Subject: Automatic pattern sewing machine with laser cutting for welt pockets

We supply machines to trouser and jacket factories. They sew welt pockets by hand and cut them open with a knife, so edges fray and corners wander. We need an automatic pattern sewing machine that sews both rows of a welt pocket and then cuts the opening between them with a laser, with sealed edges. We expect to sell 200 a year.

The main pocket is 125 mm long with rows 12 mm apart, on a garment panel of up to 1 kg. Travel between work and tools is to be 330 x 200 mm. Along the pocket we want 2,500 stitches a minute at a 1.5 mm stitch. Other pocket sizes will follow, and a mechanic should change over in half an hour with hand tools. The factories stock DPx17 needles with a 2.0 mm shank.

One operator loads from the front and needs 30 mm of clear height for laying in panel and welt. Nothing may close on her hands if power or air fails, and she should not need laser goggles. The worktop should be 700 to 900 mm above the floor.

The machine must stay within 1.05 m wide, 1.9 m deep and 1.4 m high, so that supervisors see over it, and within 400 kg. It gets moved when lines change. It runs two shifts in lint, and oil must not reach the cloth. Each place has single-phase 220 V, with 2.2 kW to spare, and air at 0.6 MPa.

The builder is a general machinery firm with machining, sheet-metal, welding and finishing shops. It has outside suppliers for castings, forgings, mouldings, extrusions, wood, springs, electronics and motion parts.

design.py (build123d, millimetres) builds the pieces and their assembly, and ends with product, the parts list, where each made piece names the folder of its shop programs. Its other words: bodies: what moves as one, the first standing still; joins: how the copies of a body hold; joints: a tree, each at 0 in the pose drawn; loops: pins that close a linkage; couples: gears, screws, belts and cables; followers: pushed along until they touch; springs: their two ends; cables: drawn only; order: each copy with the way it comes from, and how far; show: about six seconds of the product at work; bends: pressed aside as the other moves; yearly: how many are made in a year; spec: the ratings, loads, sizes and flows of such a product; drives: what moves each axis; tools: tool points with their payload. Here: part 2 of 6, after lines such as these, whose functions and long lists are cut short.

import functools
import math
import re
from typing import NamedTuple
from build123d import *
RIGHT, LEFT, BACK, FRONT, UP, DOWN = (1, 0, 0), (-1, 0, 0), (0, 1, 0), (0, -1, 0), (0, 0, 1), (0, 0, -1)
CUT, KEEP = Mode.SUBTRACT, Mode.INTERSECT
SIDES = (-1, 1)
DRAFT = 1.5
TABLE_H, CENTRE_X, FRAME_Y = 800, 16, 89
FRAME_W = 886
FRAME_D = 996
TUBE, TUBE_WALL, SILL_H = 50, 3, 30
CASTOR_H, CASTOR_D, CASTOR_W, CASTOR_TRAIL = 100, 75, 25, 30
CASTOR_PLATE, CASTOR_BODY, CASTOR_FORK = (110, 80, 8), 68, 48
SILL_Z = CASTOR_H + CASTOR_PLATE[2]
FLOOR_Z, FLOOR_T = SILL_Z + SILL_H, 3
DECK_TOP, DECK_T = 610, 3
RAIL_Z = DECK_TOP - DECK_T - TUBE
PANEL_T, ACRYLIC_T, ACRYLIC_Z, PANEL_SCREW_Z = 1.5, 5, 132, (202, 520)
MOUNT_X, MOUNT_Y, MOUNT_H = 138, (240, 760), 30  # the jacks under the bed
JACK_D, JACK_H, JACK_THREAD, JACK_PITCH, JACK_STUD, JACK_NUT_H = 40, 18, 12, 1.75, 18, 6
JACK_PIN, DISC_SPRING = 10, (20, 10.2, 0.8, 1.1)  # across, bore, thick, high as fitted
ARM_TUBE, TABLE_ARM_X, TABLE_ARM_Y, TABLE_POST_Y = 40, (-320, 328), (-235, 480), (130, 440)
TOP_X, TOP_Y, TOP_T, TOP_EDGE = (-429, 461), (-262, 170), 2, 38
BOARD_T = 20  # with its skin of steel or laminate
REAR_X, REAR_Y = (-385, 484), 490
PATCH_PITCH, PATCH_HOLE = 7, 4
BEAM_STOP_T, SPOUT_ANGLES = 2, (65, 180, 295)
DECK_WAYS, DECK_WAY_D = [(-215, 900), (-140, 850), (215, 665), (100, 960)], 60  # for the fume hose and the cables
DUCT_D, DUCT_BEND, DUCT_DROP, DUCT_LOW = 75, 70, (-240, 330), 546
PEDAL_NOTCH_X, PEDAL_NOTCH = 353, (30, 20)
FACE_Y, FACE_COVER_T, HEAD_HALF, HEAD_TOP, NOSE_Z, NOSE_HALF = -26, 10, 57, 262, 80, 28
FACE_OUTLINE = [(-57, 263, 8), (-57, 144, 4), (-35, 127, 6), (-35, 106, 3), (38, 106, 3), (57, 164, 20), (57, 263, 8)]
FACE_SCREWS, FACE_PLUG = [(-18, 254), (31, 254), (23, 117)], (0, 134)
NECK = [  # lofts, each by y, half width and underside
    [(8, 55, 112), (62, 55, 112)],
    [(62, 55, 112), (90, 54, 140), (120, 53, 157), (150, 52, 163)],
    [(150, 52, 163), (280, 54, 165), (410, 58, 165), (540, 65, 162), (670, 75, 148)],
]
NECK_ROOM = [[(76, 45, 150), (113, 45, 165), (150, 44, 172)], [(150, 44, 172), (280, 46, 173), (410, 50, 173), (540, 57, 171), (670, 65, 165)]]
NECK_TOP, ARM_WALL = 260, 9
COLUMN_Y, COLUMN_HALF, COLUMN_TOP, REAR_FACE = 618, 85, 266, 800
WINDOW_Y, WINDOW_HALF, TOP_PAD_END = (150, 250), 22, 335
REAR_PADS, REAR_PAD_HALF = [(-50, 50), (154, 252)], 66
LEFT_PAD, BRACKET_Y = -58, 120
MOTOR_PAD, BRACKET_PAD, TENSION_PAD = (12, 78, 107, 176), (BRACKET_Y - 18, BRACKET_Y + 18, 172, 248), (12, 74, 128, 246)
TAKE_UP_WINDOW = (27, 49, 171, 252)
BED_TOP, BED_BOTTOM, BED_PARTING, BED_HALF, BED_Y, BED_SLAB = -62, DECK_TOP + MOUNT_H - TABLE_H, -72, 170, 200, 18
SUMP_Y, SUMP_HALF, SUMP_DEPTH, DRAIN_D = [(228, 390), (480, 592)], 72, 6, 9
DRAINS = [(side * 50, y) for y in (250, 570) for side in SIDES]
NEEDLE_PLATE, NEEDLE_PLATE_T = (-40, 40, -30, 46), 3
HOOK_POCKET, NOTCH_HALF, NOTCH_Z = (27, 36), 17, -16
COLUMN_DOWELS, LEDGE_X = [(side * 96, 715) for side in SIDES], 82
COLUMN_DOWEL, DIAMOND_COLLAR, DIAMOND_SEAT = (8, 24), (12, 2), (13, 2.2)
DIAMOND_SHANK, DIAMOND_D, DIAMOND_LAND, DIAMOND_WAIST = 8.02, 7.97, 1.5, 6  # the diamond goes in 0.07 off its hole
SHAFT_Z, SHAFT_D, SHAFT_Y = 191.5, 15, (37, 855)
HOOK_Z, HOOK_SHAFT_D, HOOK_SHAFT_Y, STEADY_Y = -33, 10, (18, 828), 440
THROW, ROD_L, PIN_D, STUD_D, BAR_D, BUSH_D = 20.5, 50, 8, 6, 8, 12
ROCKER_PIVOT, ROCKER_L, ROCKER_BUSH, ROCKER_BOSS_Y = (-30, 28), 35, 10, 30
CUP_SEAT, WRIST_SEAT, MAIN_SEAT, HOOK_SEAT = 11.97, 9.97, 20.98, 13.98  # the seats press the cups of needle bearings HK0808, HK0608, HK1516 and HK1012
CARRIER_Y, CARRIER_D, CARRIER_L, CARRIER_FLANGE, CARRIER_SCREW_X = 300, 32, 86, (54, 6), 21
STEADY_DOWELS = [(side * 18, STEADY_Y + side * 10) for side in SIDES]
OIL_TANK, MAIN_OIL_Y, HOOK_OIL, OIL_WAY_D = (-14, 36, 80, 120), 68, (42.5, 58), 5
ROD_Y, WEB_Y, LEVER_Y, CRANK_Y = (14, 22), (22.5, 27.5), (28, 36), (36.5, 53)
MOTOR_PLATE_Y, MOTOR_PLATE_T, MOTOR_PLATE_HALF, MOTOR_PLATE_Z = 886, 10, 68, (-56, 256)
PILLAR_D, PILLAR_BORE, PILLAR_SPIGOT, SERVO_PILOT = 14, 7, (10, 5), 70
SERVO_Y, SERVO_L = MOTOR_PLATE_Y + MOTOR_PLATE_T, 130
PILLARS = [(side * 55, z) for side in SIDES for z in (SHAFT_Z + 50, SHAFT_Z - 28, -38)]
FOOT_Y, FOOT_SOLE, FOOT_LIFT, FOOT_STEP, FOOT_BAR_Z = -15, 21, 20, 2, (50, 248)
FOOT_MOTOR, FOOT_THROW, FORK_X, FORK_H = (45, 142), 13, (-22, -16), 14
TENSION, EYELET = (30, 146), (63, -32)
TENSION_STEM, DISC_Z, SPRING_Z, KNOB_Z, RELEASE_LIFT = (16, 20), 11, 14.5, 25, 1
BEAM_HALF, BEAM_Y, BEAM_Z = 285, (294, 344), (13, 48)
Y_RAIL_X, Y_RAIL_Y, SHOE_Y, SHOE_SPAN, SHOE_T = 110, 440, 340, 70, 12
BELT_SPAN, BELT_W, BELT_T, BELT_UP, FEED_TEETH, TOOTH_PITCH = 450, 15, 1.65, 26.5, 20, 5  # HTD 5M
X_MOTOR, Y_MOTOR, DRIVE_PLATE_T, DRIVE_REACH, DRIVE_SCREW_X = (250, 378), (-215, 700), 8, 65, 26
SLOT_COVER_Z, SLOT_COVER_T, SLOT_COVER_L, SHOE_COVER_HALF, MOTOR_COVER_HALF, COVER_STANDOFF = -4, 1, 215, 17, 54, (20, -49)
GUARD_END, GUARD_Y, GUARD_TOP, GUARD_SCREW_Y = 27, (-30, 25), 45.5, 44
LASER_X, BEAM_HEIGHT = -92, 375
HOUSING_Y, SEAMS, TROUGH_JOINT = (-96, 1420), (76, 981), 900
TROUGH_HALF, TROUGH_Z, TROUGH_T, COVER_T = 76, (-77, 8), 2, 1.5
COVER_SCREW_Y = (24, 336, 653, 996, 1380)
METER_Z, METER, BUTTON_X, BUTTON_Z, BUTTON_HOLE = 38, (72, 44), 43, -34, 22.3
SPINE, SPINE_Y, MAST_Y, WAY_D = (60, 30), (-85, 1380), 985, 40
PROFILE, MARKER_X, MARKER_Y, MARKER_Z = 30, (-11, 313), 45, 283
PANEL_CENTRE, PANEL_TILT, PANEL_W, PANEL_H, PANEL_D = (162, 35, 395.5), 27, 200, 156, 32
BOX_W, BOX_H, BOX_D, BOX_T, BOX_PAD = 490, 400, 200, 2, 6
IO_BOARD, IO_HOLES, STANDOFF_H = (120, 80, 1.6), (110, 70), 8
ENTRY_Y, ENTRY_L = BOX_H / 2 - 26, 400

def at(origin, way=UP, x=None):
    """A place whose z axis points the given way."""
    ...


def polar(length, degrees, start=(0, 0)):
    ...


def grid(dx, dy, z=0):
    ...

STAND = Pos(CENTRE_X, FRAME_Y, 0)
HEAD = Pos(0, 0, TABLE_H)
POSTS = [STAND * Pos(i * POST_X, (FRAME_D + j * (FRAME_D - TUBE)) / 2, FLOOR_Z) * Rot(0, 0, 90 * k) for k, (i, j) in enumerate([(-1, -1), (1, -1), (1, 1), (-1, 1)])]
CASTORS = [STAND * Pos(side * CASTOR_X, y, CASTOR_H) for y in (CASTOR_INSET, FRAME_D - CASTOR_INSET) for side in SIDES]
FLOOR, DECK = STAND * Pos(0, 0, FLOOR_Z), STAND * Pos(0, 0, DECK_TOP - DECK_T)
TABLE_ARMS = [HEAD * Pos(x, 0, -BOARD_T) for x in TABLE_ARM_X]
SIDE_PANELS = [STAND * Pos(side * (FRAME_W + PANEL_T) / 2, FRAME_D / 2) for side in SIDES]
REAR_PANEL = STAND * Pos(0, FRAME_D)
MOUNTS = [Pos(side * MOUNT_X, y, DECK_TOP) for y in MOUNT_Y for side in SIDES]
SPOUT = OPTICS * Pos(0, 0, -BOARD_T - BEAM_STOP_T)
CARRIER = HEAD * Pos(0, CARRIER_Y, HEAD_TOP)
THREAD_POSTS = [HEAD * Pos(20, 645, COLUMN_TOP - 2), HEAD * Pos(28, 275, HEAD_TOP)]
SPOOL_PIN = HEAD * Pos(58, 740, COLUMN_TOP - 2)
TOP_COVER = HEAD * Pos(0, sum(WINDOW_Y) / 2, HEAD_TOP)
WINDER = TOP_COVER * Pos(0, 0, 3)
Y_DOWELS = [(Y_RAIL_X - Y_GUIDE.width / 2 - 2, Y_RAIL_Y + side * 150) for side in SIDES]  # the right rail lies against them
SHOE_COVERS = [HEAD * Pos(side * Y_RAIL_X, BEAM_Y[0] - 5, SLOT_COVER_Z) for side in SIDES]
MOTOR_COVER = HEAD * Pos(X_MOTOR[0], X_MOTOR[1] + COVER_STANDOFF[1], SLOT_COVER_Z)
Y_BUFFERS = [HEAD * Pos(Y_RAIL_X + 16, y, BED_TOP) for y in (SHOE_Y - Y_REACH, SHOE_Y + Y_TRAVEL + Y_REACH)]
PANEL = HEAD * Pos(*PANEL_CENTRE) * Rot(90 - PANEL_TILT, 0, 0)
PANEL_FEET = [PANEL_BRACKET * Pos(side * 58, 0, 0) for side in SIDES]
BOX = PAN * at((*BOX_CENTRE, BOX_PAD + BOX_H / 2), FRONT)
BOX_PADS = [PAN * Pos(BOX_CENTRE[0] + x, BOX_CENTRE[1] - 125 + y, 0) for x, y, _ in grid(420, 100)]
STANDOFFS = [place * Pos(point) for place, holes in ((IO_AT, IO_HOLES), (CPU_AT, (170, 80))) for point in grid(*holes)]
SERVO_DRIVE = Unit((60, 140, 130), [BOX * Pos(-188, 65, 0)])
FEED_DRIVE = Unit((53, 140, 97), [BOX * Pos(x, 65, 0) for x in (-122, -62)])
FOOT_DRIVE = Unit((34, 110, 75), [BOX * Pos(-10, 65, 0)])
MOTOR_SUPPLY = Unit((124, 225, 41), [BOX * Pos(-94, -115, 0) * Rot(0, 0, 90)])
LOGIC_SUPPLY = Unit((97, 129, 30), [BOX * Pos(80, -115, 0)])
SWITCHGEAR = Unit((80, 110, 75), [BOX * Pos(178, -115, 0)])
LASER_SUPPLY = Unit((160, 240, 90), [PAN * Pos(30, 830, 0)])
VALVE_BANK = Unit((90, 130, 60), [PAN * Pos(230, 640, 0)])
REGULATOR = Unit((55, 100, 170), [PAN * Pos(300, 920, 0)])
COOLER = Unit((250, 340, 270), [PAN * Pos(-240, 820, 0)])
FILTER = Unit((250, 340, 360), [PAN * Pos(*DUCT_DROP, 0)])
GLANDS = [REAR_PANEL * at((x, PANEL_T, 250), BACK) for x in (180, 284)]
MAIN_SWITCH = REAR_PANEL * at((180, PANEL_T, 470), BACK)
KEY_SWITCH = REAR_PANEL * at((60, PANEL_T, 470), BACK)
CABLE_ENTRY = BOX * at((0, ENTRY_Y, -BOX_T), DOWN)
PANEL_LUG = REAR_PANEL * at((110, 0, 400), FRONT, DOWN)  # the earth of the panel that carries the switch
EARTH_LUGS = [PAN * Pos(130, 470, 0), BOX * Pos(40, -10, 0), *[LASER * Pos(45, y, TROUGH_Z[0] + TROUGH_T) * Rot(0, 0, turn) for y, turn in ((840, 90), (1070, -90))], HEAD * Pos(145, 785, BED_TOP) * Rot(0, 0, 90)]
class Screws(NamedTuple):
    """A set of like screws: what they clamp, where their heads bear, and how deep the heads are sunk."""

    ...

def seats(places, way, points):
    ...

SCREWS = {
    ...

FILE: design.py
    # marker bar, panel and cabinet equipment
    "Marker bar screw": Screws("ISO4762 M5x40", 27, seats(HEAD, UP, [(x, MARKER_Y, HEAD_TOP + 27) for x in (8, 30)]), 10),
    "Panel foot screw": Screws("ISO7380 M5x10", 5, seats(PANEL_FEET, UP, [(0, 0, 3)])),
    "Touch panel screw": Screws("ISO7380 M4x10", 3, seats(PANEL, DOWN, grid(50, 50, -PANEL_D - 3))),
    "Control box screw": Screws("ISO4762 M6x20", BOX_PAD + BOX_T, seats(BOX_PADS, UP, [(0, 0, BOX_PAD + BOX_T)])),
    "Box lid screw": Screws("ISO7380 M4x10", COVER_T, seats(BOX, UP, [(side * (BOX_W / 2 - 12), y, BOX_D - BOX_T + COVER_T) for side in SIDES for y in (-150, 150)])),
    "Cable entry screw": Screws("ISO7045 M4x20", 10, seats(CABLE_ENTRY, UP, [(side * (ENTRY_L / 2 + 25), 0, 10) for side in SIDES])),
    "Drive screw": Screws("ISO7045 M4x12", 2, [seat for unit in (SERVO_DRIVE, FEED_DRIVE, FOOT_DRIVE, MOTOR_SUPPLY, LOGIC_SUPPLY, SWITCHGEAR) for seat in seats(unit.places, UP, unit.ears())]),
    "Earth screw": Screws("ISO7045 M4x10", 1, seats(EARTH_LUGS[:4], UP, [(0, 0, 1)])),
    "Bed earth screw": Screws("ISO7045 M4x8", 1, seats(EARTH_LUGS[4], UP, [(0, 0, 1)])),
    "Panel earth screw": Screws("ISO7045 M4x8", PANEL_T + 1.5, seats(PANEL_LUG, DOWN, [(0, 0, -PANEL_T - 0.5)])),
    "Main switch screw": Screws("ISO7045 M4x12", 2.5 + PANEL_T, seats(MAIN_SWITCH, UP, grid(36, 36, 2.5))),
    "Circuit board screw": Screws("ISO7045 M3x6", IO_BOARD[2], seats(STANDOFFS, UP, [(0, 0, STANDOFF_H + IO_BOARD[2])])),
    "Equipment screw": Screws("ISO4762 M5x12", 2, [seat for unit in (LASER_SUPPLY, VALVE_BANK, REGULATOR, COOLER, FILTER) for seat in seats(unit.places, UP, unit.ears())]),
}

# Walls thinner than a screw's diameter take rivet nuts: the copy that holds the nut of each screw
RIVETED = {
    "Front panel screw": [f"Post-{k}" for k in (1, 1, 2, 2)],
    "Side panel screw": [f"Post-{k}" for k in (1, 1, 4, 4, 2, 2, 3, 3)],
    "Rear panel screw": [f"Post-{k}" for k in (4, 4, 3, 3)],
    "Mast foot screw": ["Deck-1"] * 4,
    "Control box screw": ["Floor pan-1"] * 4,
    "Equipment screw": ["Floor pan-1"] * 10,
    "Mast cap screw": ["Spine-1"] * 2,
    "Trough screw": ["Spine-1"] * 6,
    "Saddle screw": ["Spine-1"] * 4,
    "Pipe clip screw": ["Spine-1"],
    "Cover screw": [("Front trough-1" if y < TROUGH_JOINT else "Rear trough-1") for _ in SIDES for y in COVER_SCREW_Y],
    "Box lid screw": ["Control box-1"] * 4,
    "Drive screw": ["Control box-1"] * 14,
    "Earth screw": ["Floor pan-1", "Control box-1", "Front trough-1", "Rear trough-1"],
    "Guard clip screw": ["Belt guard-1"] * 2,
    "Cable entry screw": ["Control box-1"] * 2,
}
RIVET_NUT = {4: (6, 8.7, 4.5), 5: (7, 9.8, 5.5), 6: (9, 11.2, 6.5)}  # hole, length as set, thread
PITCH = {2: 0.4, 2.5: 0.45, 3: 0.5, 4: 0.7, 5: 0.8, 6: 1, 8: 1.25, 10: 1.5}  # ISO metric coarse
DRILL_POINT = 0.3  # over the diameter
CLEARANCE = {2: 2.4, 2.5: 2.9, 3: 3.4, 4: 4.5, 4.2: 4.5, 5: 5.5, 6: 6.6, 8: 9, 10: 11}
COUNTERBORE = {2: 4.2, 3: 6.5, 4: 8, 4.2: 10, 5: 10, 6: 11, 8: 15, 10: 20}
HEADS = {  # across, high
    "ISO4762": {3: (5.5, 3), 4: (7, 4), 5: (8.5, 5), 6: (10, 6), 8: (13, 8), 10: (16, 10)},
    "ISO7380": {3: (5.7, 1.65), 4: (7.6, 2.2), 5: (9.5, 2.75), 6: (10.5, 3.3), 8: (14, 4.4)},
    "ISO7045": {2.5: (5, 2.1), 3: (5.6, 2.4), 4: (8, 3.1)},
    "TAPPING": {4.2: (8, 3.5)},
    "ISO10642": {3: (6.72, 0), 4: (8.96, 0)},
    "WOOD": {3: (6, 0)},
    "THUMB": {3: (9, 8)},
    "MICRO": {2: (3.5, 0.8)},
    "SHOULDER": {4: (12, 3), 5: (10, 4.5), 6: (13, 5.5), 8: (16, 4)},
}


# Features that many pieces share; each works on the piece that is being built


def block(x0, x1, y0, y1, z0, z1, mode=Mode.ADD):
    with Locations(((x0 + x1) / 2, (y0 + y1) / 2, (z0 + z1) / 2)):
        Box(abs(x1 - x0), abs(y1 - y0), abs(z1 - z0), mode=mode)


def rod(d, start, way, length, mode=Mode.ADD):
    with Locations(at(start, way)):
        Cylinder(d / 2, length, align=(Align.CENTER, Align.CENTER, Align.MIN), mode=mode)


def outline(points):
    """A closed sketch through (x, y) or (x, y, corner radius)."""
    with BuildSketch() as sketch:
        corners = [point[:2] for point in points]
        area = sum(a[0] * b[1] - b[0] * a[1] for a, b in zip(corners, corners[1:] + corners[:1]))
        Polygon(*(corners if area > 0 else corners[::-1]), align=None)
        for x, y, radius in (point for point in points if len(point) == 3):
            fillet(sketch.vertices().sort_by_distance((x, y, 0))[0], radius)
    return sketch.sketch


def panel(x0, x1, y0, y1, radius=0):
    return outline([(x, y, radius) if radius else (x, y) for x, y in ((x0, y0), (x1, y0), (x1, y1), (x0, y1))])


def mirrored(half):
    """The points of an outline that is symmetric about x = 0, from those of its right half."""
    return half + [(-point[0], *point[1:]) for point in half[::-1]]


def prism(axis, sketch, start, end, mode=Mode.ADD, taper=0):
    """Extrudes a sketch along an axis; its x and y are the two other axes, in their order."""
    plane = {"X": Plane.YZ.offset(start), "Y": Plane.XZ.offset(-start), "Z": Plane.XY.offset(start)}[axis]
    extrude(plane * sketch, amount=(start - end if axis == "Y" else end - start), taper=taper, mode=mode)


def turned(profile, mode=Mode.ADD):
    """Revolves (radius, z) points about z."""
    revolve(Plane.XZ * outline(profile), Axis.Z, mode=mode)


def sleeve(inside, outside, z0, z1, edge=0.4):
    r, big = inside / 2, outside / 2
    turned([(r, z0), (big - edge, z0), (big, z0 + edge), (big, z1 - edge), (big - edge, z1), (r, z1)])


def link(points, web, blend=0):
    """A lever's sketch: bosses (x, y, radius) joined in a row by a web."""
    with BuildSketch() as sketch:
        for x, y, radius in points:
            with Locations((x, y)):
                Circle(radius)
        for a, b in zip(points, points[1:]):
            with Locations(((a[0] + b[0]) / 2, (a[1] + b[1]) / 2)):
                Rectangle(math.dist(a[:2], b[:2]), web, rotation=math.degrees(math.atan2(b[1] - a[1], b[0] - a[0])))
        if blend:
            fillet([v for v in sketch.vertices() if any(e.geom_type == GeomType.LINE and min((e @ 0 - Vector(v)).length, (e @ 1 - Vector(v)).length) < 1e-4 for e in sketch.edges())], blend)
    return sketch.sketch


def slot(x, y, length, width, angle=0):
    with BuildSketch() as sketch:
        with Locations((x, y)):
            SlotCenterToCenter(length, width, rotation=angle)
    return sketch.sketch


def folded(path, t, radius):
    """The section of a sheet that lies to the left of a path, bent at each of its corners."""
    points = [Vector(*point) for point in path]
    ways = [(b - a).normalized() for a, b in zip(points, points[1:])]
    near, far = [], []
    for k, point in enumerate(points):
        before, after = ways[max(k - 1, 0)], ways[min(k, len(ways) - 1)]
        across = Vector(-before.Y - after.Y, before.X + after.X) / (1 + before.dot(after))
        turn, other = before.cross(after).Z, point + across * t
        radii = ((radius + t,), (radius,)) if turn > 1e-6 else ((radius,), (radius + t,)) if turn < -1e-6 else ((), ())
        near.append((point.X, point.Y, *radii[0]))
        far.append((other.X, other.Y, *radii[1]))
    return outline(near + far[::-1])


def tube(axis, x0, x1, y0, y1, start, end):
    """A length of rectangular steel tube."""
    prism(axis, panel(x0, x1, y0, y1, TUBE_WALL + 1), start, end)
    prism(axis, panel(x0 + TUBE_WALL, x1 - TUBE_WALL, y0 + TUBE_WALL, y1 - TUBE_WALL, 1), start, end, CUT)


def screw_sizes(size):
    """Standard, thread and length under the head."""
    numbers = [float(n) for n in re.findall(r"[\d.]+", size.split(" ", 1)[1])]
    return size.split()[0], numbers[-2], numbers[-1]


def shoulder_length(size):
    """Of a shoulder screw, with the end play of what turns on it."""
    if not size.startswith("SHOULDER"):
        return 0
    run = float(size.split()[1].split("x")[1])
    return run + (0.7 if run == 28 else 0.2)


def spun(profile):
    return Solid.revolve(Face(Wire.make_polygon([(r, 0, z) for r, z in profile])), 360, Axis.Z)


def screw_holes(place, clear=(), tap=()):
    """Clearance holes, and holes that are tapped or take a rivet nut, for sets of screws, in a piece that stands at place."""
    for name in [*clear, *tap]:
        size, grip, where, sunk = SCREWS[name]
        standard, d, length = screw_sizes(size)
        length += grip if standard == "SHOULDER" else 0
        if name in clear:
            r, head = CLEARANCE[d] / 2, HEADS[standard][d][0] / 2
            mouth = [(0, 0), (head, 0), (r, r - head)] if standard in ("ISO10642", "WOOD") else [(0, sunk), (COUNTERBORE[d] / 2, sunk), (COUNTERBORE[d] / 2, 0), (r, 0)] if sunk else [(0, 0), (r, 0)]
            profile = [*mouth, (r, -grip), (0, -grip)]
        elif name in RIVETED:
            profile = [(0, -grip), (RIVET_NUT[d][0] / 2, -grip), (RIVET_NUT[d][0] / 2, -grip - TUBE_WALL), (0, -grip - TUBE_WALL)]
        elif standard in ("WOOD", "TAPPING"):
            profile = [(0, -grip), (round(0.7 * d, 1) / 2, -grip), (round(0.7 * d, 1) / 2, -length - 1), (0, -length - 1 - 0.7 * d * DRILL_POINT)]
        else:
            thread, core = grip + math.ceil(length - grip + 1.5 * PITCH[d]), (d - PITCH[d]) / 2
            profile = [(0, -grip), (d / 2, -grip), (d / 2, -thread), (core, -thread), (core, -thread - 2 * PITCH[d]), (0, -thread - 2 * PITCH[d] - 2 * core * DRILL_POINT)]
        with Locations(*[place.inverse() * seat for seat in where]):
            add(spun(profile), mode=CUT)


def drilled(d, mouth, way, depth):
    """A blind hole that ends in the drill's point."""
    with Locations(at(mouth, way)):
        add(spun([(0, 0), (d / 2, 0), (d / 2, depth), (0, depth + DRILL_POINT * d)]), mode=CUT)


def blind_thread(d, mouth, way, depth, pitch=None):
    pitch = pitch or PITCH[d]
    rod(d, mouth, way, depth, CUT)
    drilled(d - pitch, mouth, way, depth + 2 * pitch)


def set_screw_hole(place, name, above, below=2):
    """The tapped holes of set screws, from above their tops into the bore at their tips."""
    _, d, length = screw_sizes(SCREWS[name].size)
    with Locations(*[place.inverse() * seat for seat in SCREWS[name].seats]):
        add(spun([(0, above), (d / 2, above), (d / 2, -length - below), (0, -length - below)]), mode=CUT)


def lead_in(d, mouth, way, size=0.5):
    with Locations(at(mouth, way)):
        add(spun([(0, 0), (d / 2 + size, 0), (d / 2, size), (0, size)]), mode=CUT)


@functools.cache
def make_screw(size):
    standard, d, length = screw_sizes(size)
    r, (across, high) = d / 2, HEADS.get(standard, {}).get(d, (d, 0))
    head = across / 2
    if standard in ("WOOD", "TAPPING"):
        shank = [(r, d - length), (0.1, -length), (0, -length)]
    else:
        shank = [(r, 0.12 * d - length), (0.38 * d, -length), (0, -length)]
    if standard == "SHOULDER":
        pin, run = float(size.split()[1].split("x")[0]), shoulder_length(size)
        shank = [(pin / 2 - 0.02, 0), (pin / 2 - 0.02, -run), (r, -run), *[(a, z - run) for a, z in shank]]
    elif high:
        shank = [(r, 0), *shank]
    with BuildPart() as screw:
        if standard in ("ISO7380", "ISO7045", "TAPPING"):
            turned([(0, high), (0.5 * head, high), (0.85 * head, 0.6 * high), (head, 0.2 * high), (head, 0), *shank])
        elif high:
            turned([(0, high), (head - 0.1 * d, high), (head, high - 0.1 * d), (head, 0), *shank])
        else:
            turned([(0, 0), (head, 0), *([(r, r - head)] if head > r else []), *shank])
        if standard in ("ISO7045", "TAPPING", "WOOD", "MICRO"):
            for x, y in ((0.5 * d, 0.09 * d), (0.09 * d, 0.5 * d)):
                block(-x, x, -y, y, high - 0.4 * d, high, CUT)
        elif standard != "THUMB":
            with BuildSketch(Plane.XY.offset(high)):
                RegularPolygon({"ISO4762": 0.4, "ISO4026": 0.25}.get(standard, 0.32) * d, 6, major_radius=False)
            extrude(amount=-0.36 * d, mode=CUT)
    return screw.part


def make_nut(d, across, high):
    with BuildPart() as nut:
        with BuildSketch():
            RegularPolygon(across / 2, 6, major_radius=False)
            Circle(d / 2, mode=CUT)
        extrude(amount=high)
    return nut.part


def make_rivet_nut(d):
    """As set."""
    hole, length, threaded = RIVET_NUT[d]
    r, neck = hole / 2 + 0.01, hole / 2 - 0.7
    with BuildPart() as nut:
        turned([(neck, 0), (r, 0), (r, 0.4 - length), (r - 0.4, -length), (d / 2, -length), (d / 2, threaded - length), (neck, threaded - length)])
    return nut.part


def rivet_nuts(d):
    """The place of each rivet nut of a size, and the copy that holds it."""
    sets = [(SCREWS[name], hosts) for name, hosts in RIVETED.items() if screw_sizes(SCREWS[name].size)[1] == d]
    return [(seat * Pos(0, 0, -fixing.grip), host) for fixing, hosts in sets for seat, host in zip(fixing.seats, hosts, strict=True)]


def make_bush(inside, outside, length):
    with BuildPart() as bush:
        sleeve(inside, outside, 0, length)
    return bush.part


def make_dowel(d, length):
    with BuildPart() as dowel:
        turned([(0, 0), (0.4 * d, 0), (d / 2, 0.1 * d), (d / 2, length - 0.1 * d), (0.4 * d, length), (0, length)])
    return dowel.part


def make_diamond_pin():
    """Pressed into the bed up to its collar, with the lands to front and rear: it stops the arm turning on the round dowel, and leaves their distance free"""
    half, (collar, t) = COLUMN_DOWEL[1] / 2, DIAMOND_COLLAR
    with BuildPart() as pin:
        add(make_dowel(DIAMOND_SHANK, 2 * half))
        with BuildSketch() as head:
            Circle(DIAMOND_D / 2)
            add(outline(mirrored([(DIAMOND_LAND / 2, -DIAMOND_D / 2), (DIAMOND_WAIST / 2, 0), (DIAMOND_LAND / 2, DIAMOND_D / 2)])), mode=KEEP)
        with BuildSketch() as relief:
            Circle(collar / 2)
            add(head.sketch, mode=CUT)
        prism("Z", relief.sketch, half, 2 * half, CUT)
        rod(collar, (0, 0, half), DOWN, t)
    return pin.part


def make_washer(inside, outside, t):
    with BuildPart() as washer:
        rod(outside, (0, 0, 0), UP, t)
        Hole(inside / 2)
    return washer.part


def make_plug(hole):
    r = hole / 2
    with BuildPart() as plug:
        turned([(0, 1.5), (r, 1.5), (r + 1.5, 0.5), (r + 1.5, 0), (r, 0), (r, -6), (r - 0.7, -7), (0, -7)])
    return plug.part


# Stand and tables


def make_sill():
    with BuildPart() as sill:
        tube("X", -TUBE / 2, TUBE / 2, 0, SILL_H, -FRAME_W / 2, FRAME_W / 2)
    return sill.part


def make_side_sill():
    with BuildPart() as sill:
        tube("Y", -TUBE / 2, TUBE / 2, 0, SILL_H, TUBE - FRAME_D / 2, FRAME_D / 2 - TUBE)
        rod(4, (0, 0, 0), UP, TUBE_WALL, CUT)  # vent for welding
    return sill.part


def make_top_rail():
    with BuildPart() as rail:
        tube("X", -TUBE / 2, TUBE / 2, 0, TUBE, -FRAME_W / 2, FRAME_W / 2)
    return rail.part


def make_side_rail():
    with BuildPart() as rail:
        tube("Y", -TUBE / 2, TUBE / 2, 0, TUBE, TUBE - FRAME_D / 2, FRAME_D / 2 - TUBE)
        rod(4, (0, 0, 0), UP, TUBE_WALL, CUT)  # vent for welding
    return rail.part


def make_bearer():
    with BuildPart() as bearer:
        tube("X", -TUBE / 2, TUBE / 2, 0, TUBE, TUBE - FRAME_W / 2, FRAME_W / 2 - TUBE)
        for side in SIDES:  # the jacks' screws, and the way in for their springs
            rod(JACK_PIN + 0.5, (side * MOUNT_X - CENTRE_X, 0, TUBE), DOWN, TUBE_WALL, CUT)
            rod(DISC_SPRING[0] + 2, (side * MOUNT_X - CENTRE_X, 0, 0), UP, TUBE_WALL, CUT)
    return bearer.part


def make_post():
    with BuildPart() as post:
        tube("Z", -TUBE / 2, TUBE / 2, -TUBE / 2, TUBE / 2, 0, RAIL_Z - FLOOR_Z)
        screw_holes(POSTS[0], tap=["Front panel screw", "Side panel screw"])
    return post.part


def make_castor_plate():
    length, width, t = CASTOR_PLATE
    with BuildPart() as plate:
        prism("Z", panel(-length / 2, length / 2, -width / 2, width / 2, 8), 0, t)
        screw_holes(CASTORS[0], tap=["Castor screw"])
    return plate.part


def make_floor_pan():
    edge, notch = FRAME_W / 2 - 4, FRAME_W / 2 - TUBE - 6
    with BuildPart() as pan:
        prism("Z", outline(mirrored([(notch, 4), (notch, TUBE + 6, 3), (edge, TUBE + 6), (edge, FRAME_D - TUBE - 6), (notch, FRAME_D - TUBE - 6, 3), (notch, FRAME_D - 4)])), 0, FLOOR_T)
        screw_holes(FLOOR, tap=["Control box screw", "Equipment screw", "Earth screw"])
    return pan.part


def make_deck():
    with BuildPart() as deck:
        prism("Z", panel(4 - FRAME_W / 2, FRAME_W / 2 - 4, 4, FRAME_D - 4, 3), 0, DECK_T)
        for x, y, d in [(*DUCT_DROP, 92), (LASER_X, MAST_Y, WAY_D), *[(*way, DECK_WAY_D) for way in DECK_WAYS], *[(side * MOUNT_X, y, JACK_PIN + 0.5) for side in SIDES for y in MOUNT_Y]]:
            rod(d, (x - CENTRE_X, y - FRAME_Y, 0), UP, DECK_T, CUT)
        x, y = Y_MOTOR[0] - CENTRE_X, Y_MOTOR[1] - FRAME_Y
        prism("Z", panel(x - 34, x + 34, y - 34, y + 34, 3), 0, DECK_T, CUT)  # room for the Y motor's encoder
        screw_holes(DECK, tap=["Mast foot screw"])
    return deck.part


def make_table_post():
    half = ARM_TUBE / 2
    with BuildPart() as post:
        tube("Z", -half, half, -half, half, 0, TABLE_H - BOARD_T - ARM_TUBE - DECK_TOP)
        rod(4, (0, half, 60), FRONT, TUBE_WALL, CUT)  # vent for welding
    return post.part


def make_table_arm():
    with BuildPart() as arm:
        tube("Y", -ARM_TUBE / 2, ARM_TUBE / 2, -ARM_TUBE, 0, *TABLE_ARM_Y)
        screw_holes(TABLE_ARMS[0], clear=["Board screw"])
    return arm.part


def make_front_panel():
    with BuildPart() as front:
        prism("Y", panel(-FRAME_W / 2, FRAME_W / 2, ACRYLIC_Z, DECK_TOP, 3), -ACRYLIC_T, 0)
        x, (wide, high) = PEDAL_NOTCH_X - CENTRE_X, PEDAL_NOTCH
        prism("Y", panel(x - wide / 2, x + wide / 2, ACRYLIC_Z - high, ACRYLIC_Z + high, 3), -ACRYLIC_T, 0, CUT)  # for the pedal's lead
        screw_holes(STAND, clear=["Front panel screw"])
    return front.part


def make_side_panel():
    with BuildPart() as side:
        with BuildSketch() as face:
            add(panel(-FRAME_D / 2, FRAME_D / 2, SILL_Z, DECK_TOP, 3))
            with Locations((DUCT_DROP[1] - FRAME_Y - FRAME_D / 2, 270)), GridLocations(1, 18, 1, 8):
                SlotOverall(160, 7, mode=CUT)  # vents
        prism("X", face.sketch, -PANEL_T / 2, PANEL_T / 2)
        screw_holes(SIDE_PANELS[0], clear=["Side panel screw"])
    return side.part


def make_rear_panel():
    with BuildPart() as rear:
        with BuildSketch() as face:
            add(panel(-FRAME_W / 2, FRAME_W / 2, SILL_Z, DECK_TOP, 3))
            with Locations((-250, 290)), GridLocations(1, 18, 1, 10):
                SlotOverall(180, 7, mode=CUT)  # the cooler's vents
        prism("Y", face.sketch, 0, PANEL_T)
        for gland in GLANDS:
            rod(20.4, (REAR_PANEL.inverse() * gland).position, FRONT, PANEL_T, CUT)  # M20 glands
        rod(10, (REAR_PANEL.inverse() * MAIN_SWITCH).position, FRONT, PANEL_T, CUT)
        rod(BUTTON_HOLE, (REAR_PANEL.inverse() * KEY_SWITCH).position, FRONT, PANEL_T, CUT)
        screw_holes(REAR_PANEL, clear=["Rear panel screw", "Main switch screw", "Panel earth screw"])
    return rear.part


def make_castor_fork():
    """The body of a levelling castor, with its thumb wheel in two windows and its foot wound up."""
    axle, r = CASTOR_D / 2 - CASTOR_H, CASTOR_BODY / 2
    with BuildPart() as fork:
        prism("Z", panel(-38.5, 38.5, -33.5, 33.5, 6), -2.5, 0)
        turned([(0, -2.5), (r - 8, -2.5), (r - 8, -10), (r, -10, 3), (r, -58, 8), (0, -58)])
        prism("X", outline([(0, -12), (-CASTOR_TRAIL - 22, -12, 14), (-CASTOR_TRAIL - 22, axle - 14, 12), (-CASTOR_TRAIL + 14, axle - 14, 9), (0, -50)]), -CASTOR_FORK / 2, CASTOR_FORK / 2)
        for side in SIDES:
            prism("X", panel(-18, 22, -36, -18, 4), side * CASTOR_FORK / 2, side * r, CUT)
        rod(CASTOR_BODY - 8, (0, 0, -22), DOWN, 10)  # thumb wheel
        rod(30, (0, 24, -50), DOWN, 32)  # foot
        rod(CASTOR_D + 4, (-16, -CASTOR_TRAIL, axle), RIGHT, 32, CUT)
        rod(8, (-CASTOR_FORK / 2 - 1, -CASTOR_TRAIL, axle), RIGHT, CASTOR_FORK + 2)
        screw_holes(CASTORS[0], clear=["Castor screw"])
    return fork.part


def make_castor_wheel():
    r, half = CASTOR_D / 2, CASTOR_W / 2
    with BuildPart() as wheel:
        turned([(4.05, -15.5), (9, -15.5), (9, -6), (r - 9, -6), (r - 9, -half), (r, -half, 5), (r, half, 5), (r - 9, half), (r - 9, 6), (9, 6), (9, 15.5), (4.05, 15.5)])
    return wheel.part


def make_jack():
    """Screws into the bed and sets the needle plate flush with the table. Disc springs hold it on the deck, so that a bar in its two holes turns it with its screw left tight"""
    r, stud, top = JACK_D / 2, JACK_THREAD / 2, MOUNT_H + JACK_STUD
    with BuildPart() as jack:
        turned([(0, 0), (r - 1, 0), (r, 1), (r, JACK_H - 1), (r - 1, JACK_H), (4.7, JACK_H), (4.7, JACK_H + 3), (stud, JACK_H + 3), (stud, top - 1), (stud - 1, top), (0, top)])
        for side in SIDES:
            drilled(6.5, (side * r, 0, JACK_H / 2), (-side, 0, 0), 9)
        screw_holes(MOUNTS[0], tap=["Mount screw"])
    return jack.part


def make_disc_spring():
    outside, bore, t, high = DISC_SPRING
    with BuildPart() as spring:
        turned([(outside / 2, 0), (outside / 2 - 0.5, 0), (bore / 2, high - t), (bore / 2, high), (bore / 2 + 0.8, high), (outside / 2, t)])
    return spring.part


def make_grommet(hole, sheet):
    r, bore = hole / 2, hole / 2 - 3
    with BuildPart() as grommet:
        turned([(bore, -2, 1), (r + 2.5, -2, 1), (r + 2.5, 0), (r, 0), (r, sheet), (r + 1, sheet), (r - 0.5, sheet + 3), (bore, sheet + 3, 1)])
    return grommet.part


def make_table_top():
    (x0, x1), (y0, y1), bend = TOP_X, TOP_Y, 2 * TOP_T
    with BuildPart() as top:
        prism("X", folded([(y1, 0), (y0, 0), (y0, -TOP_EDGE)], TOP_T, TOP_T), x0 + bend + 1, x1 - bend - 1)
        prism("Y", folded([(x1, -TOP_EDGE), (x1, 0), (x0, 0), (x0, -TOP_EDGE)], TOP_T, TOP_T), y0 + bend + 1, y1)
        a, b, c, d = NEEDLE_PLATE
        prism("Z", panel(a - 0.5, b + 0.5, c - 0.5, d + 0.5, 3), -TOP_T, 0, CUT)
        with Locations(*[(LASER_X + (i - (count - 1) / 2) * PATCH_PITCH, (j - 2) * 6, 0) for j, count in enumerate((5, 6, 5, 6, 5)) for i in range(count)]):
            Hole(PATCH_HOLE / 2)
        screw_holes(HEAD, clear=["Table top screw"])
    return top.part


def cover_ways():
    """The recesses under the table's skins in which the slot covers slide"""
    for x, half in ((-Y_RAIL_X, SHOE_COVER_HALF), (Y_RAIL_X, SHOE_COVER_HALF), (X_MOTOR[0], MOTOR_COVER_HALF)):
        prism("Z", panel(x - half - 1, x + half + 1, BEAM_Y[0] - SLOT_COVER_L - 12, REAR_Y + 20, 8), SLOT_COVER_Z - 0.3, 0, CUT)


def make_table_board():
    with BuildPart() as board:
        prism("Z", panel(TOP_X[0] + 5, TOP_X[1] - 5, TOP_Y[0] + 5, TOP_Y[1] - 0.5, 6), -BOARD_T, -TOP_T)
        prism("Z", outline([(-46, -38, 8), (46, -38, 8), (46, -24), (156, -24, 8), (156, 24, 8), (46, 24), (46, TOP_Y[1] + 20), (-46, TOP_Y[1] + 20)]), -BOARD_T, 0, CUT)  # room for the bed's nose and the trimmer
        rod(56, (LASER_X, 0, 0), DOWN, BOARD_T, CUT)
        cover_ways()
        screw_holes(HEAD, tap=["Table top screw", "Board screw", "Spout screw"])
    return board.part


def rear_table_plan():
    with BuildSketch() as plan:
        add(panel(*REAR_X, TOP_Y[1] + 0.5, REAR_Y, 6))
        for side in SIDES:  # ways for the shoes and the X motor
            add(panel(side * Y_RAIL_X - 11, side * Y_RAIL_X + 11, BEAM_Y[0] - 12, REAR_Y + 20, 8), mode=CUT)
        add(panel(X_MOTOR[0] - 48, X_MOTOR[0] + 48, BEAM_Y[0] + 30, REAR_Y + 20, 8), mode=CUT)
    return plan.sketch


def make_rear_table():
    with BuildPart() as table:
        prism("Z", rear_table_plan(), -BOARD_T, -TOP_T)
        prism("Z", panel(Y_MOTOR[0] - GUARD_Y[1] - 5, Y_MOTOR[0] - GUARD_Y[0] + 5, Y_MOTOR[1] - BELT_SPAN - GUARD_END - 8, REAR_Y + 20, 8), -BOARD_T, 6 - BOARD_T, CUT)  # room for the belt guard
        cover_ways()
        screw_holes(HEAD, tap=["Board screw"])
    return table.part


def make_rear_table_skin():
    with BuildPart() as skin:
        prism("Z", rear_table_plan(), -TOP_T, 0)
    return skin.part


def slot_cover(half):
    """Slides under the table's skin, and keeps fingers out of the slot that opens as the beam runs back"""
    prism("Z", panel(-half, half, 4.5 - SLOT_COVER_L, 4.5, 2), 0, SLOT_COVER_T)


def make_shoe_cover():
    with BuildPart() as sheet:
        slot_cover(SHOE_COVER_HALF)
        screw_holes(SHOE_COVERS[0], clear=["Shoe cover screw"])
    return sheet.part


def make_motor_cover():
    with BuildPart() as sheet:
        slot_cover(MOTOR_COVER_HALF)
        screw_holes(MOTOR_COVER, clear=["Motor cover screw"])
    return sheet.part


def spout_flange():
    with BuildSketch() as flange:
        add(outline([(*polar(88, angle), 18) for angle in SPOUT_ANGLES]))
        Circle(DUCT_D / 2 + 6)
    return flange.sketch


def make_beam_stop():
    """Its middle catches the beam that passes the table, and the smoke goes round it"""
    with BuildSketch() as ways:
        Circle(28)
        Circle(11, mode=CUT)
        with PolarLocations(20, 3):
            Rectangle(24, 6, mode=CUT)
        fillet(ways.vertices(), 2)
    with BuildPart() as stop:
        prism("Z", spout_flange(), 0, BEAM_STOP_T)
        prism("Z", ways.sketch, 0, BEAM_STOP_T, CUT)
        screw_holes(SPOUT, clear=["Spout screw"])
    return stop.part


def make_duct_spout():
    with BuildPart() as spout:
        prism("Z", spout_flange(), -2, 0)
        rod(DUCT_D + 0.04, (0, 0, 0), DOWN, 45)
        rod(DUCT_D - 3, (0, 0, 0), DOWN, 45, CUT)
        screw_holes(SPOUT, clear=["Spout screw"])
    return spout.part


def make_duct_clip():
    r = DUCT_D / 2 + 1.5
    with BuildPart() as clip:
        sleeve(2 * r, 2 * r + 1.6, 0, 9, 0.2)
        block(-r - 10, -r - 0.4, -9, 9, -1, 10)
        rod(7, (-r - 5.5, -16, 4.5), BACK, 7)
    return clip.part


def make_duct():
    """Corrugated hose of 75 bore, from its upper mouth."""
    top, (x, y) = TABLE_H - BOARD_T - 15, DUCT_DROP
    way = [(LASER_X, 0, top), (LASER_X, 0, DUCT_LOW), (x - 12, 20, DUCT_LOW), (x - 12, 20, 692), (x, y, 692), (x, y, FLOOR_Z + FLOOR_T + FILTER.size[2] + 5)]
    with BuildLine() as line:
        FilletPolyline(*[Vector(point) - Vector(way[0]) for point in way], radius=DUCT_BEND)
    path, across, rings = line.wire(), Vector(RIGHT), []
    steps = 2 * round(path.length / 16)
    for k in range(steps + 1):
        along = path % (k / steps)
        across = (across - along * across.dot(along)).normalized()
        rings.append(Plane(path @ (k / steps), x_dir=across, z_dir=along))
    with BuildPart() as duct:
        skins = [Solid.make_loft([Wire.make_circle(DUCT_D / 2 + wall + 2.5 * (k % 2) * (4 < k < steps - 4), ring) for k, ring in enumerate(rings)], ruled=True) for wall in (1.5, 0)]
        add(skins[0], clean=False)
        add(skins[1], clean=False, mode=CUT)
    return duct.part


# Castings of the head


def drafted(sketch, half, sides=SIDES, mode=Mode.ADD):
    """A side view, drawn out from the arm's parting."""
    for side in sides:
        prism("X", sketch, 0, side * half, mode, DRAFT)


def neck(lofts, top, radius):
    """The arm's neck, lofted through sections that lean in from the parting."""
    for rows in lofts:
        sections = []
        for y, half, under in rows:
            lean = half * math.tan(math.radians(DRAFT))
            sections.append(Plane.XZ.offset(-y) * outline([(0, under), (half, under + lean, radius), (half, top - lean, radius), (0, top), (-half, top - lean, radius), (-half, under + lean, radius)]))
        loft(sections)

@functools.cache
def arm_outside():
    """The arm as cast, with its machining stock and without its rooms."""
    with BuildPart() as face:
        drafted(panel(FACE_Y - 4, 20, 105, HEAD_TOP + 4), HEAD_HALF)
        prism("Y", outline([(x, z + 6 * (z > 200) - 6 * (z < 110), r) for x, z, r in FACE_OUTLINE]), FACE_Y - 10, 30, KEEP)
    with BuildPart() as column:
        drafted(panel(COLUMN_Y, REAR_FACE - 1, BED_TOP + 6, COLUMN_TOP + 1, 16), COLUMN_HALF)
        fillet([edge for edge in column.edges() if abs(edge.center().X) > COLUMN_HALF - 0.1], 12)
    with BuildPart() as arm:
        neck(NECK, NECK_TOP, 14)
        add(face.part)
        add(column.part)
        drafted(panel(FACE_Y - 4, 34, NOSE_Z - 3, 122, 3), NOSE_HALF)
        drafted(panel(12, TOP_PAD_END, 240, HEAD_TOP + 4, 4), 40)
        drafted(panel(COLUMN_Y + 12, REAR_FACE - 8, BED_TOP - 5, BED_TOP + 22, 3), 112)
        drafted(panel(COLUMN_Y + 2, COLUMN_Y + 40, BED_TOP - 4, BED_TOP + 26, 3), COLUMN_HALF - 2)
        for pad in (MOTOR_PAD, BRACKET_PAD):
            drafted(panel(*pad, 5), 2.5 - LEFT_PAD, [-1])
        drafted(panel(*TENSION_PAD, 5), HEAD_HALF + 2.5, [1])
        for low, high in REAR_PADS:
            drafted(panel(REAR_FACE - 16, REAR_FACE + 4, low, high, 2), REAR_PAD_HALF)
    return arm.part


def arm_prints():
    """The core prints: take-up window, face, top window, foot, and the arch for the hook shaft."""
    with BuildPart() as window:
        prism("X", panel(*TAKE_UP_WINDOW, 6), 40, 78, taper=DRAFT)
    prints = [window.part]
    for sketch, half in ((panel(FACE_Y - 45, FACE_Y - 1, 108, 252), 50), (panel(*WINDOW_Y, 240, 305), WINDOW_HALF), (panel(COLUMN_Y - 20, REAR_FACE - 14, BED_TOP - 45, BED_TOP - 1), 80), (panel(COLUMN_Y - 16, COLUMN_Y + 30, BED_TOP - 10, HOOK_Z + 14), 14)):
        with BuildPart() as core_print:
            drafted(sketch, half)
        prints.append(core_print.part)
    return prints


@functools.cache
def arm_cores():
    """The crank chamber, and the room of neck and column."""
    prints = arm_prints()
    with BuildPart() as chamber:
        prism("Y", outline([(-47, 248, 6), (47, 248, 6), (47, 167, 6), (33, 125, 3), (15, 125, 3), (15, 110, 3), (-26, 110, 3), (-26, 131, 4), (-47, 149, 4)]), FACE_Y - 3, 18)
        prism("Y", panel(-46, 46, 122, 247, 6), 16, 56)
        prism("Y", panel(-13, 13, 110, 130, 3), 16, 25)
        prism("Y", slot(ROCKER_PIVOT[0] - 12, SHAFT_Z + ROCKER_PIVOT[1], 24, 16), ROCKER_BOSS_Y, 60, CUT)  # the rocker's boss
        add(prints[:2])
    with BuildPart() as well:
        prism("X", panel(COLUMN_Y + ARM_WALL + 2, REAR_FACE - 20, BED_TOP - 20, COLUMN_TOP - ARM_WALL - 2, 10), ARM_WALL - COLUMN_HALF + 1, COLUMN_HALF - ARM_WALL - 1)
        fillet(well.faces().filter_by(Axis.X).edges(), 5)
    with BuildPart() as room:
        neck(NECK_ROOM, NECK_TOP - ARM_WALL, 7)
        add(well.part)
        rod(36, (0, 70, SHAFT_Z), BACK, 12, CUT)  # the main bush's boss
        add(prints[2:])
    return chamber.part, room.part


ARM_SEATS = [(SHAFT_Z, MAIN_SEAT), (HOOK_Z, HOOK_SEAT)]
PILLAR_SEAT = (PILLAR_SPIGOT[0] - 0.02, PILLAR_SPIGOT[1] + 1)


def make_arm():
    with BuildPart() as arm:
        add(arm_outside())
        add(arm_cores(), mode=CUT)
        block(-130, 130, FACE_Y - 50, FACE_Y, 0, 300, CUT)
        block(-130, 130, REAR_FACE, REAR_FACE + 20, -80, 300, CUT)
        block(-130, 130, FACE_Y - 10, TOP_PAD_END + 10, HEAD_TOP, 300, CUT)
        block(-130, 130, 500, REAR_FACE, BED_TOP - 20, BED_TOP, CUT)
        block(-40, 40, FACE_Y - 10, 50, NOSE_Z - 10, NOSE_Z, CUT)
        block(LEFT_PAD - 10, LEFT_PAD, 0, BRACKET_Y + 30, 90, 280, CUT)
        block(HEAD_HALF, HEAD_HALF + 10, 0, 90, 100, 280, CUT)
        rod(MAIN_SEAT, (0, 50, SHAFT_Z), BACK, 34, CUT)
        rod(CARRIER_D, (0, CARRIER_Y, HEAD_TOP), DOWN, 16, CUT)
        rod(8, (0, MAIN_OIL_Y, HEAD_TOP), DOWN, 10, CUT)  # the oil way to the main bush
        rod(8 - PITCH[8], (0, MAIN_OIL_Y, HEAD_TOP), DOWN, HEAD_TOP - SHAFT_Z, CUT)
        drilled(STUD_D, (ROCKER_PIVOT[0], ROCKER_BOSS_Y, SHAFT_Z + ROCKER_PIVOT[1]), BACK, 16)
        set_screw_hole(HEAD, "Rocker pin screw", 3, STUD_D / 2)
        for z, seat in ARM_SEATS:
            rod(seat, (0, REAR_FACE, z), FRONT, 24, CUT)
            lead_in(seat, (0, REAR_FACE, z), FRONT)
        for x, z in PILLARS:
            drilled(PILLAR_SEAT[0], (x, REAR_FACE, z), FRONT, PILLAR_SEAT[1])
        for y in (0, FOOT_Y):  # the bar bushes, and the adjuster's M12 x 1
            rod(BUSH_D, (0, y, NOSE_Z), UP, 34, CUT)
            rod(BUSH_D, (0, y, HEAD_TOP), DOWN, 18, CUT)
        drilled(38.25, (LEFT_PAD, *FOOT_MOTOR), RIGHT, 14)  # NEMA 23 pilot
        rod(TENSION_STEM[0], (HEAD_HALF, *TENSION), LEFT, 14, CUT)
        for post in (THREAD_POSTS[0], SPOOL_PIN):  # spot faces
            rod(12, post.position - HEAD.position, UP, 6, CUT)
        for post in (*THREAD_POSTS, SPOOL_PIN):
            rod(6 if post is SPOOL_PIN else 4, post.position - HEAD.position, DOWN, 16, CUT)
        for x, y in COLUMN_DOWELS:
            drilled(8, (x, y, BED_TOP), UP, 14)
        screw_holes(HEAD, tap=["Column bolt", "Face cover screw", "Thread guide screw", "Top cover screw", "Guard screw", "Foot motor screw", "Pillar bolt", "Bracket bolt", "Marker bar screw"])
        screw_holes(HEAD, tap=["Carrier screw", "Oil tank screw", "Roller bolt"])
    return arm.part


def hollow(plan, mouth, floor, radius):
    """The sand that leaves a room in a casting, with draft and a rounded floor."""
    with BuildPart() as sand:
        prism("Z", plan, mouth, floor, taper=DRAFT)
        fillet(sand.faces().sort_by(Axis.Z)[-1 if floor > mouth else 0].edges(), radius)
    return sand.part


@functools.cache
def bed_casting():
    """The bed as cast, with its machining stock."""
    nose = panel(-43, 43, NEEDLE_PLATE[2] - 3, 80, 6)
    box = panel(-BED_HALF, BED_HALF, BED_Y, REAR_FACE, 14)
    with BuildPart() as bed:
        prism("Z", box, BED_PARTING, BED_TOP + 3, taper=DRAFT)
        prism("Z", box, BED_PARTING, BED_BOTTOM - 3, taper=DRAFT)
        prism("Z", outline(mirrored([(43, NEEDLE_PLATE[2] - 3, 6), (43, 90, 30), (120, BED_Y + 8)])), BED_PARTING, -104, taper=DRAFT)
        prism("Z", nose, BED_PARTING, 0, taper=DRAFT)
        for end in (NOTCH_Z + 3, -84):  # the trimmer's ledge
            prism("Z", panel(30, LEDGE_X, -NOTCH_HALF - 2, NOTCH_HALF + 2, 5), BED_PARTING, end, taper=DRAFT)
        inner, boss, under = BED_HALF - 12, MOUNT_X - 26, BED_TOP - BED_SLAB
        rooms = [[(boss, BED_Y + 12, 10), (boss, MOUNT_Y[0] + 26, 8), (inner, MOUNT_Y[0] + 26, 10), (inner, 395, 10)], [(inner, 405, 10), (inner, 595, 10)], [(inner, 605, 10), (inner, MOUNT_Y[1] - 26, 10), (boss + 4, MOUNT_Y[1] - 26, 8), (boss + 4, REAR_FACE - 12, 10)]]
        for room in rooms:
            add(hollow(outline(mirrored(room)), BED_BOTTOM - 3.1, under, 5), mode=CUT)
        add(hollow(outline(mirrored([(30, 0, 8), (30, 96, 20), (92, BED_Y - 8, 6)])), -104.1, under, 4), mode=CUT)
        for start, end in SUMP_Y:
            add(hollow(panel(-SUMP_HALF, SUMP_HALF, start, end, 12), BED_TOP + 3.1, BED_TOP - SUMP_DEPTH, 4), mode=CUT)
    return bed.part


def make_bed():
    half, end = HOOK_POCKET
    with BuildPart() as bed:
        add(bed_casting())
        block(-200, 200, BED_Y - 20, REAR_FACE + 10, BED_TOP, 0, CUT)
        block(-200, 200, BED_Y - 20, REAR_FACE + 10, BED_BOTTOM - 10, BED_BOTTOM, CUT)
        block(-60, 90, -50, 100, -NEEDLE_PLATE_T, 10, CUT)
        block(-60, 90, -NOTCH_HALF, NOTCH_HALF, NOTCH_Z, 0, CUT)
        block(44, 90, -30, 30, NOTCH_Z, 0, CUT)
        prism("Z", panel(-half, half, -60, end, 10), BED_TOP + 2, 0, CUT)
        rod(16, (0, end, HOOK_Z), BACK, 50, CUT)
        rod(8, (*HOOK_OIL, HOOK_Z), LEFT, 10, CUT)  # the oil way to the room between the hook shaft's bushes
        rod(8 - PITCH[8], (*HOOK_OIL, HOOK_Z), LEFT, HOOK_OIL[0], CUT)
        for x, y in STEADY_DOWELS:
            drilled(4, (x, y, BED_TOP), DOWN, 8)
        for x, y in Y_DOWELS:
            drilled(4, (x, y, BED_TOP), DOWN, 10)
        for x, y in COLUMN_DOWELS:
            rod(COLUMN_DOWEL[0], (x, y, BED_TOP), DOWN, BED_SLAB, CUT)
        rod(DIAMOND_SEAT[0], (*COLUMN_DOWELS[1], BED_TOP), DOWN, DIAMOND_SEAT[1], CUT)  # the arm shuts the diamond pin's collar in
        for x, y in DRAINS:
            rod(DRAIN_D, (x, y, BED_TOP), DOWN, BED_SLAB, CUT)
        for mount in MOUNTS:
            blind_thread(JACK_THREAD, mount.position + (0, 0, MOUNT_H - TABLE_H), UP, JACK_STUD + 8, JACK_PITCH)
        for buffer in Y_BUFFERS:
            blind_thread(6, buffer.position - HEAD.position, DOWN, 8.5)
        screw_holes(HEAD, clear=["Column bolt"], tap=["Steady screw", "Finger screw", "Needle plate screw", "Y rail screw", "Y drive screw", "Home switch screw", "Twin cylinder screw", "Bed earth screw"])
    return bed.part


# Covers of the head


def make_face_cover():
    with BuildPart() as cover:
        prism("Y", outline(FACE_OUTLINE), FACE_Y - FACE_COVER_T, FACE_Y)
        fillet(cover.faces().sort_by(Axis.Y)[0].edges(), 2)
        prism("Y", outline([(-46, 244, 8), (46, 244, 8), (46, 168, 8), (36, 146, 8), (-46, 146, 8)]), FACE_Y - 6, FACE_Y, CUT)
        rod(10, (FACE_PLUG[0], FACE_Y, FACE_PLUG[1]), FRONT, FACE_COVER_T, CUT)
        screw_holes(HEAD, clear=["Face cover screw"])
    return cover.part


def make_thread_guide():
    """Takes the thread from the take-up round the head's corner, and lets it down beside the foot bar."""
    with BuildPart() as guide:
        prism("Y", outline([(-25, 97, 2), (HEAD_HALF + 3, 97, 3), (HEAD_HALF + 3, 88, 3), (16, 83, 3), (16, 71, 3), (8, 71, 3), (8, 83, 2), (-25, 83, 2)]), FACE_Y - 2, FACE_Y)
        for x, z in ((HEAD_HALF - 1, 92), (12, 75), (-21, 90), (-1, 90)):
            rod(2.4, (x, FACE_Y, z), FRONT, 2, CUT)
        screw_holes(HEAD, clear=["Thread guide screw"])
    return guide.part


def make_top_cover():
    x, y = EYELET
    with BuildPart() as cover:
        prism("Z", outline([(-38, -62, 6), (38, -62, 6), (38, y - 8, 4), (x + 8, y - 8, 7), (x + 8, y + 8, 7), (38, y + 8, 4), (38, 62, 6), (-38, 62, 6)]), 0, 3)
        rod(6.2, (x, y, 0), UP, 3, CUT)  # its eyelet leads the thread down to the tension discs
        screw_holes(TOP_COVER, clear=["Top cover screw"], tap=["Winder screw"])
    return cover.part


def make_winder():
    with BuildPart() as winder:
        prism("Z", panel(-18, 18, -46, 46, 5), 0, 2)
        prism("Z", panel(-18, 18, -33, 33, 5), 0, 16)
        rod(26, (0, -14, 16), UP, 2)
        rod(6, (0, -14, 16), UP, 13)
        block(-3, 3, 2, 24, 16, 26)
        screw_holes(WINDER, clear=["Winder screw"])
    return winder.part


def make_take_up_guard():
    """Stands over the lever's eye for its whole stroke."""
    with BuildPart() as guard:
        prism("Z", folded([(77, 22), (77, LEVER_Y[1] + 3), (HEAD_HALF + 1, LEVER_Y[1] + 3), (HEAD_HALF + 1, 70)], 1, 1), 168, 255)
        screw_holes(HEAD, clear=["Guard screw"])
    return guard.part


def make_thread_post():
    with BuildPart() as post:
        turned([(0, -8), (1.5, -8), (2, -7.5), (2, -1.5), (1.5, -1.5), (1.5, 0), (4, 0), (4, 25), (3, 26), (0, 26)])
        for z in (10, 20):
            rod(2.5, (0, -4, z), BACK, 8, CUT)
    return post.part


def make_spool_pin():
    with BuildPart() as pin:
        turned([(0, -8), (2.4, -8), (3, -7.4), (3, 0), (5.8, 0), (5.8, 4), (4, 4), (4, 80, 3), (0, 80)])
    return pin.part


def make_motor_plate():
    with BuildPart() as plate:
        prism("Y", panel(-MOTOR_PLATE_HALF, MOTOR_PLATE_HALF, *MOTOR_PLATE_Z, 6), MOTOR_PLATE_Y, SERVO_Y)
        rod(SERVO_PILOT + 0.02, (0, MOTOR_PLATE_Y, SHAFT_Z), BACK, MOTOR_PLATE_T, CUT)  # centres the servo
        for x, z in PILLARS:
            rod(PILLAR_SPIGOT[0] + 0.05, (x, MOTOR_PLATE_Y, z), BACK, PILLAR_SPIGOT[1] + 0.5, CUT)
        screw_holes(HEAD, clear=["Pillar bolt"], tap=["Servo screw", "Hood screw"])
    return plate.part


def make_pillar():
    """Its spigots centre the motor plate on the arm."""
    bore, r, big, spigot, length = PILLAR_BORE / 2, PILLAR_SPIGOT[0] / 2, PILLAR_D / 2, PILLAR_SPIGOT[1], MOTOR_PLATE_Y - REAR_FACE
    end = [(bore, -spigot), (r - 0.5, -spigot), (r, 0.5 - spigot), (r, 0), (big, 0)]
    with BuildPart() as pillar:
        turned([*end, *[(radius, length - z) for radius, z in end[::-1]]])
    return pillar.part


def make_belt_hood():
    half, (low, top) = MOTOR_PLATE_HALF, MOTOR_PLATE_Z
    with BuildPart() as hood:
        prism("Y", folded([(-half, top - 20), (-half, top + 0.5), (half, top + 0.5), (half, low)], COVER_T, 3), REAR_FACE + 1, SERVO_Y + 3)
        screw_holes(HEAD, clear=["Hood screw"])
    return hood.part


def make_hood_side():
    low, top = MOTOR_PLATE_Z
    with BuildPart() as side:
        prism("Y", folded([(MOTOR_PLATE_HALF + COVER_T, low - 0.5), (-MOTOR_PLATE_HALF, low - 0.5), (-MOTOR_PLATE_HALF, top - 20.5)], COVER_T, 3), REAR_FACE + 1, SERVO_Y + 3)
        screw_holes(HEAD, clear=["Hood screw"])
    return side.part


# Main shaft, needle and take-up

SHAFT_FLATS, HOOK_FLAT, SHAFT_CHAMFER = [(SHAFT_Y[0], 52), (REAR_FACE + 2, SHAFT_Y[1])], (REAR_FACE + 2, HOOK_SHAFT_Y[1]), 0.5


def make_main_shaft():
    with BuildPart() as shaft:
        rod(SHAFT_D, (0, SHAFT_Y[0], 0), BACK, SHAFT_Y[1] - SHAFT_Y[0])
        chamfer(shaft.edges().filter_by(GeomType.CIRCLE), SHAFT_CHAMFER)
        for start, end in SHAFT_FLATS:
            block(SHAFT_D / 2 - 1, SHAFT_D, start, end, -SHAFT_D, SHAFT_D, CUT)
    return shaft.part


def make_hook_shaft():
    """Its front end is round, so that the hook can be timed on it, and drilled to lead oil to the hook."""
    d, (front, rear) = HOOK_SHAFT_D, HOOK_SHAFT_Y
    with BuildPart() as shaft:
        rod(d, (0, front, 0), BACK, rear - front)
        chamfer(shaft.edges().filter_by(GeomType.CIRCLE), SHAFT_CHAMFER)
        block(d / 2 - 0.5, d, *HOOK_FLAT, -d, d, CUT)
        drilled(OIL_WAY_D, (0, front, 0), BACK, HOOK_OIL[1] + 2 - front)
        rod(OIL_WAY_D / 2, (d / 2, HOOK_OIL[1], 0), LEFT, d, CUT)
    return shaft.part


def make_bearing_carrier():
    """Hangs in the neck and carries the main shaft's middle bearing, which keeps the shaft from whipping."""
    r, (flange, t) = CARRIER_D / 2 - 0.015, CARRIER_FLANGE
    with BuildPart() as carrier:
        turned([(0, -CARRIER_L), (r - 1, -CARRIER_L), (r, 1 - CARRIER_L), (r, 0), (flange / 2, 0), (flange / 2, t - 0.5), (flange / 2 - 0.5, t), (0, t)])
        rod(MAIN_SEAT, (0, -r, SHAFT_Z - HEAD_TOP), BACK, 2 * r, CUT)
        screw_holes(CARRIER, clear=["Carrier screw"])
    return carrier.part
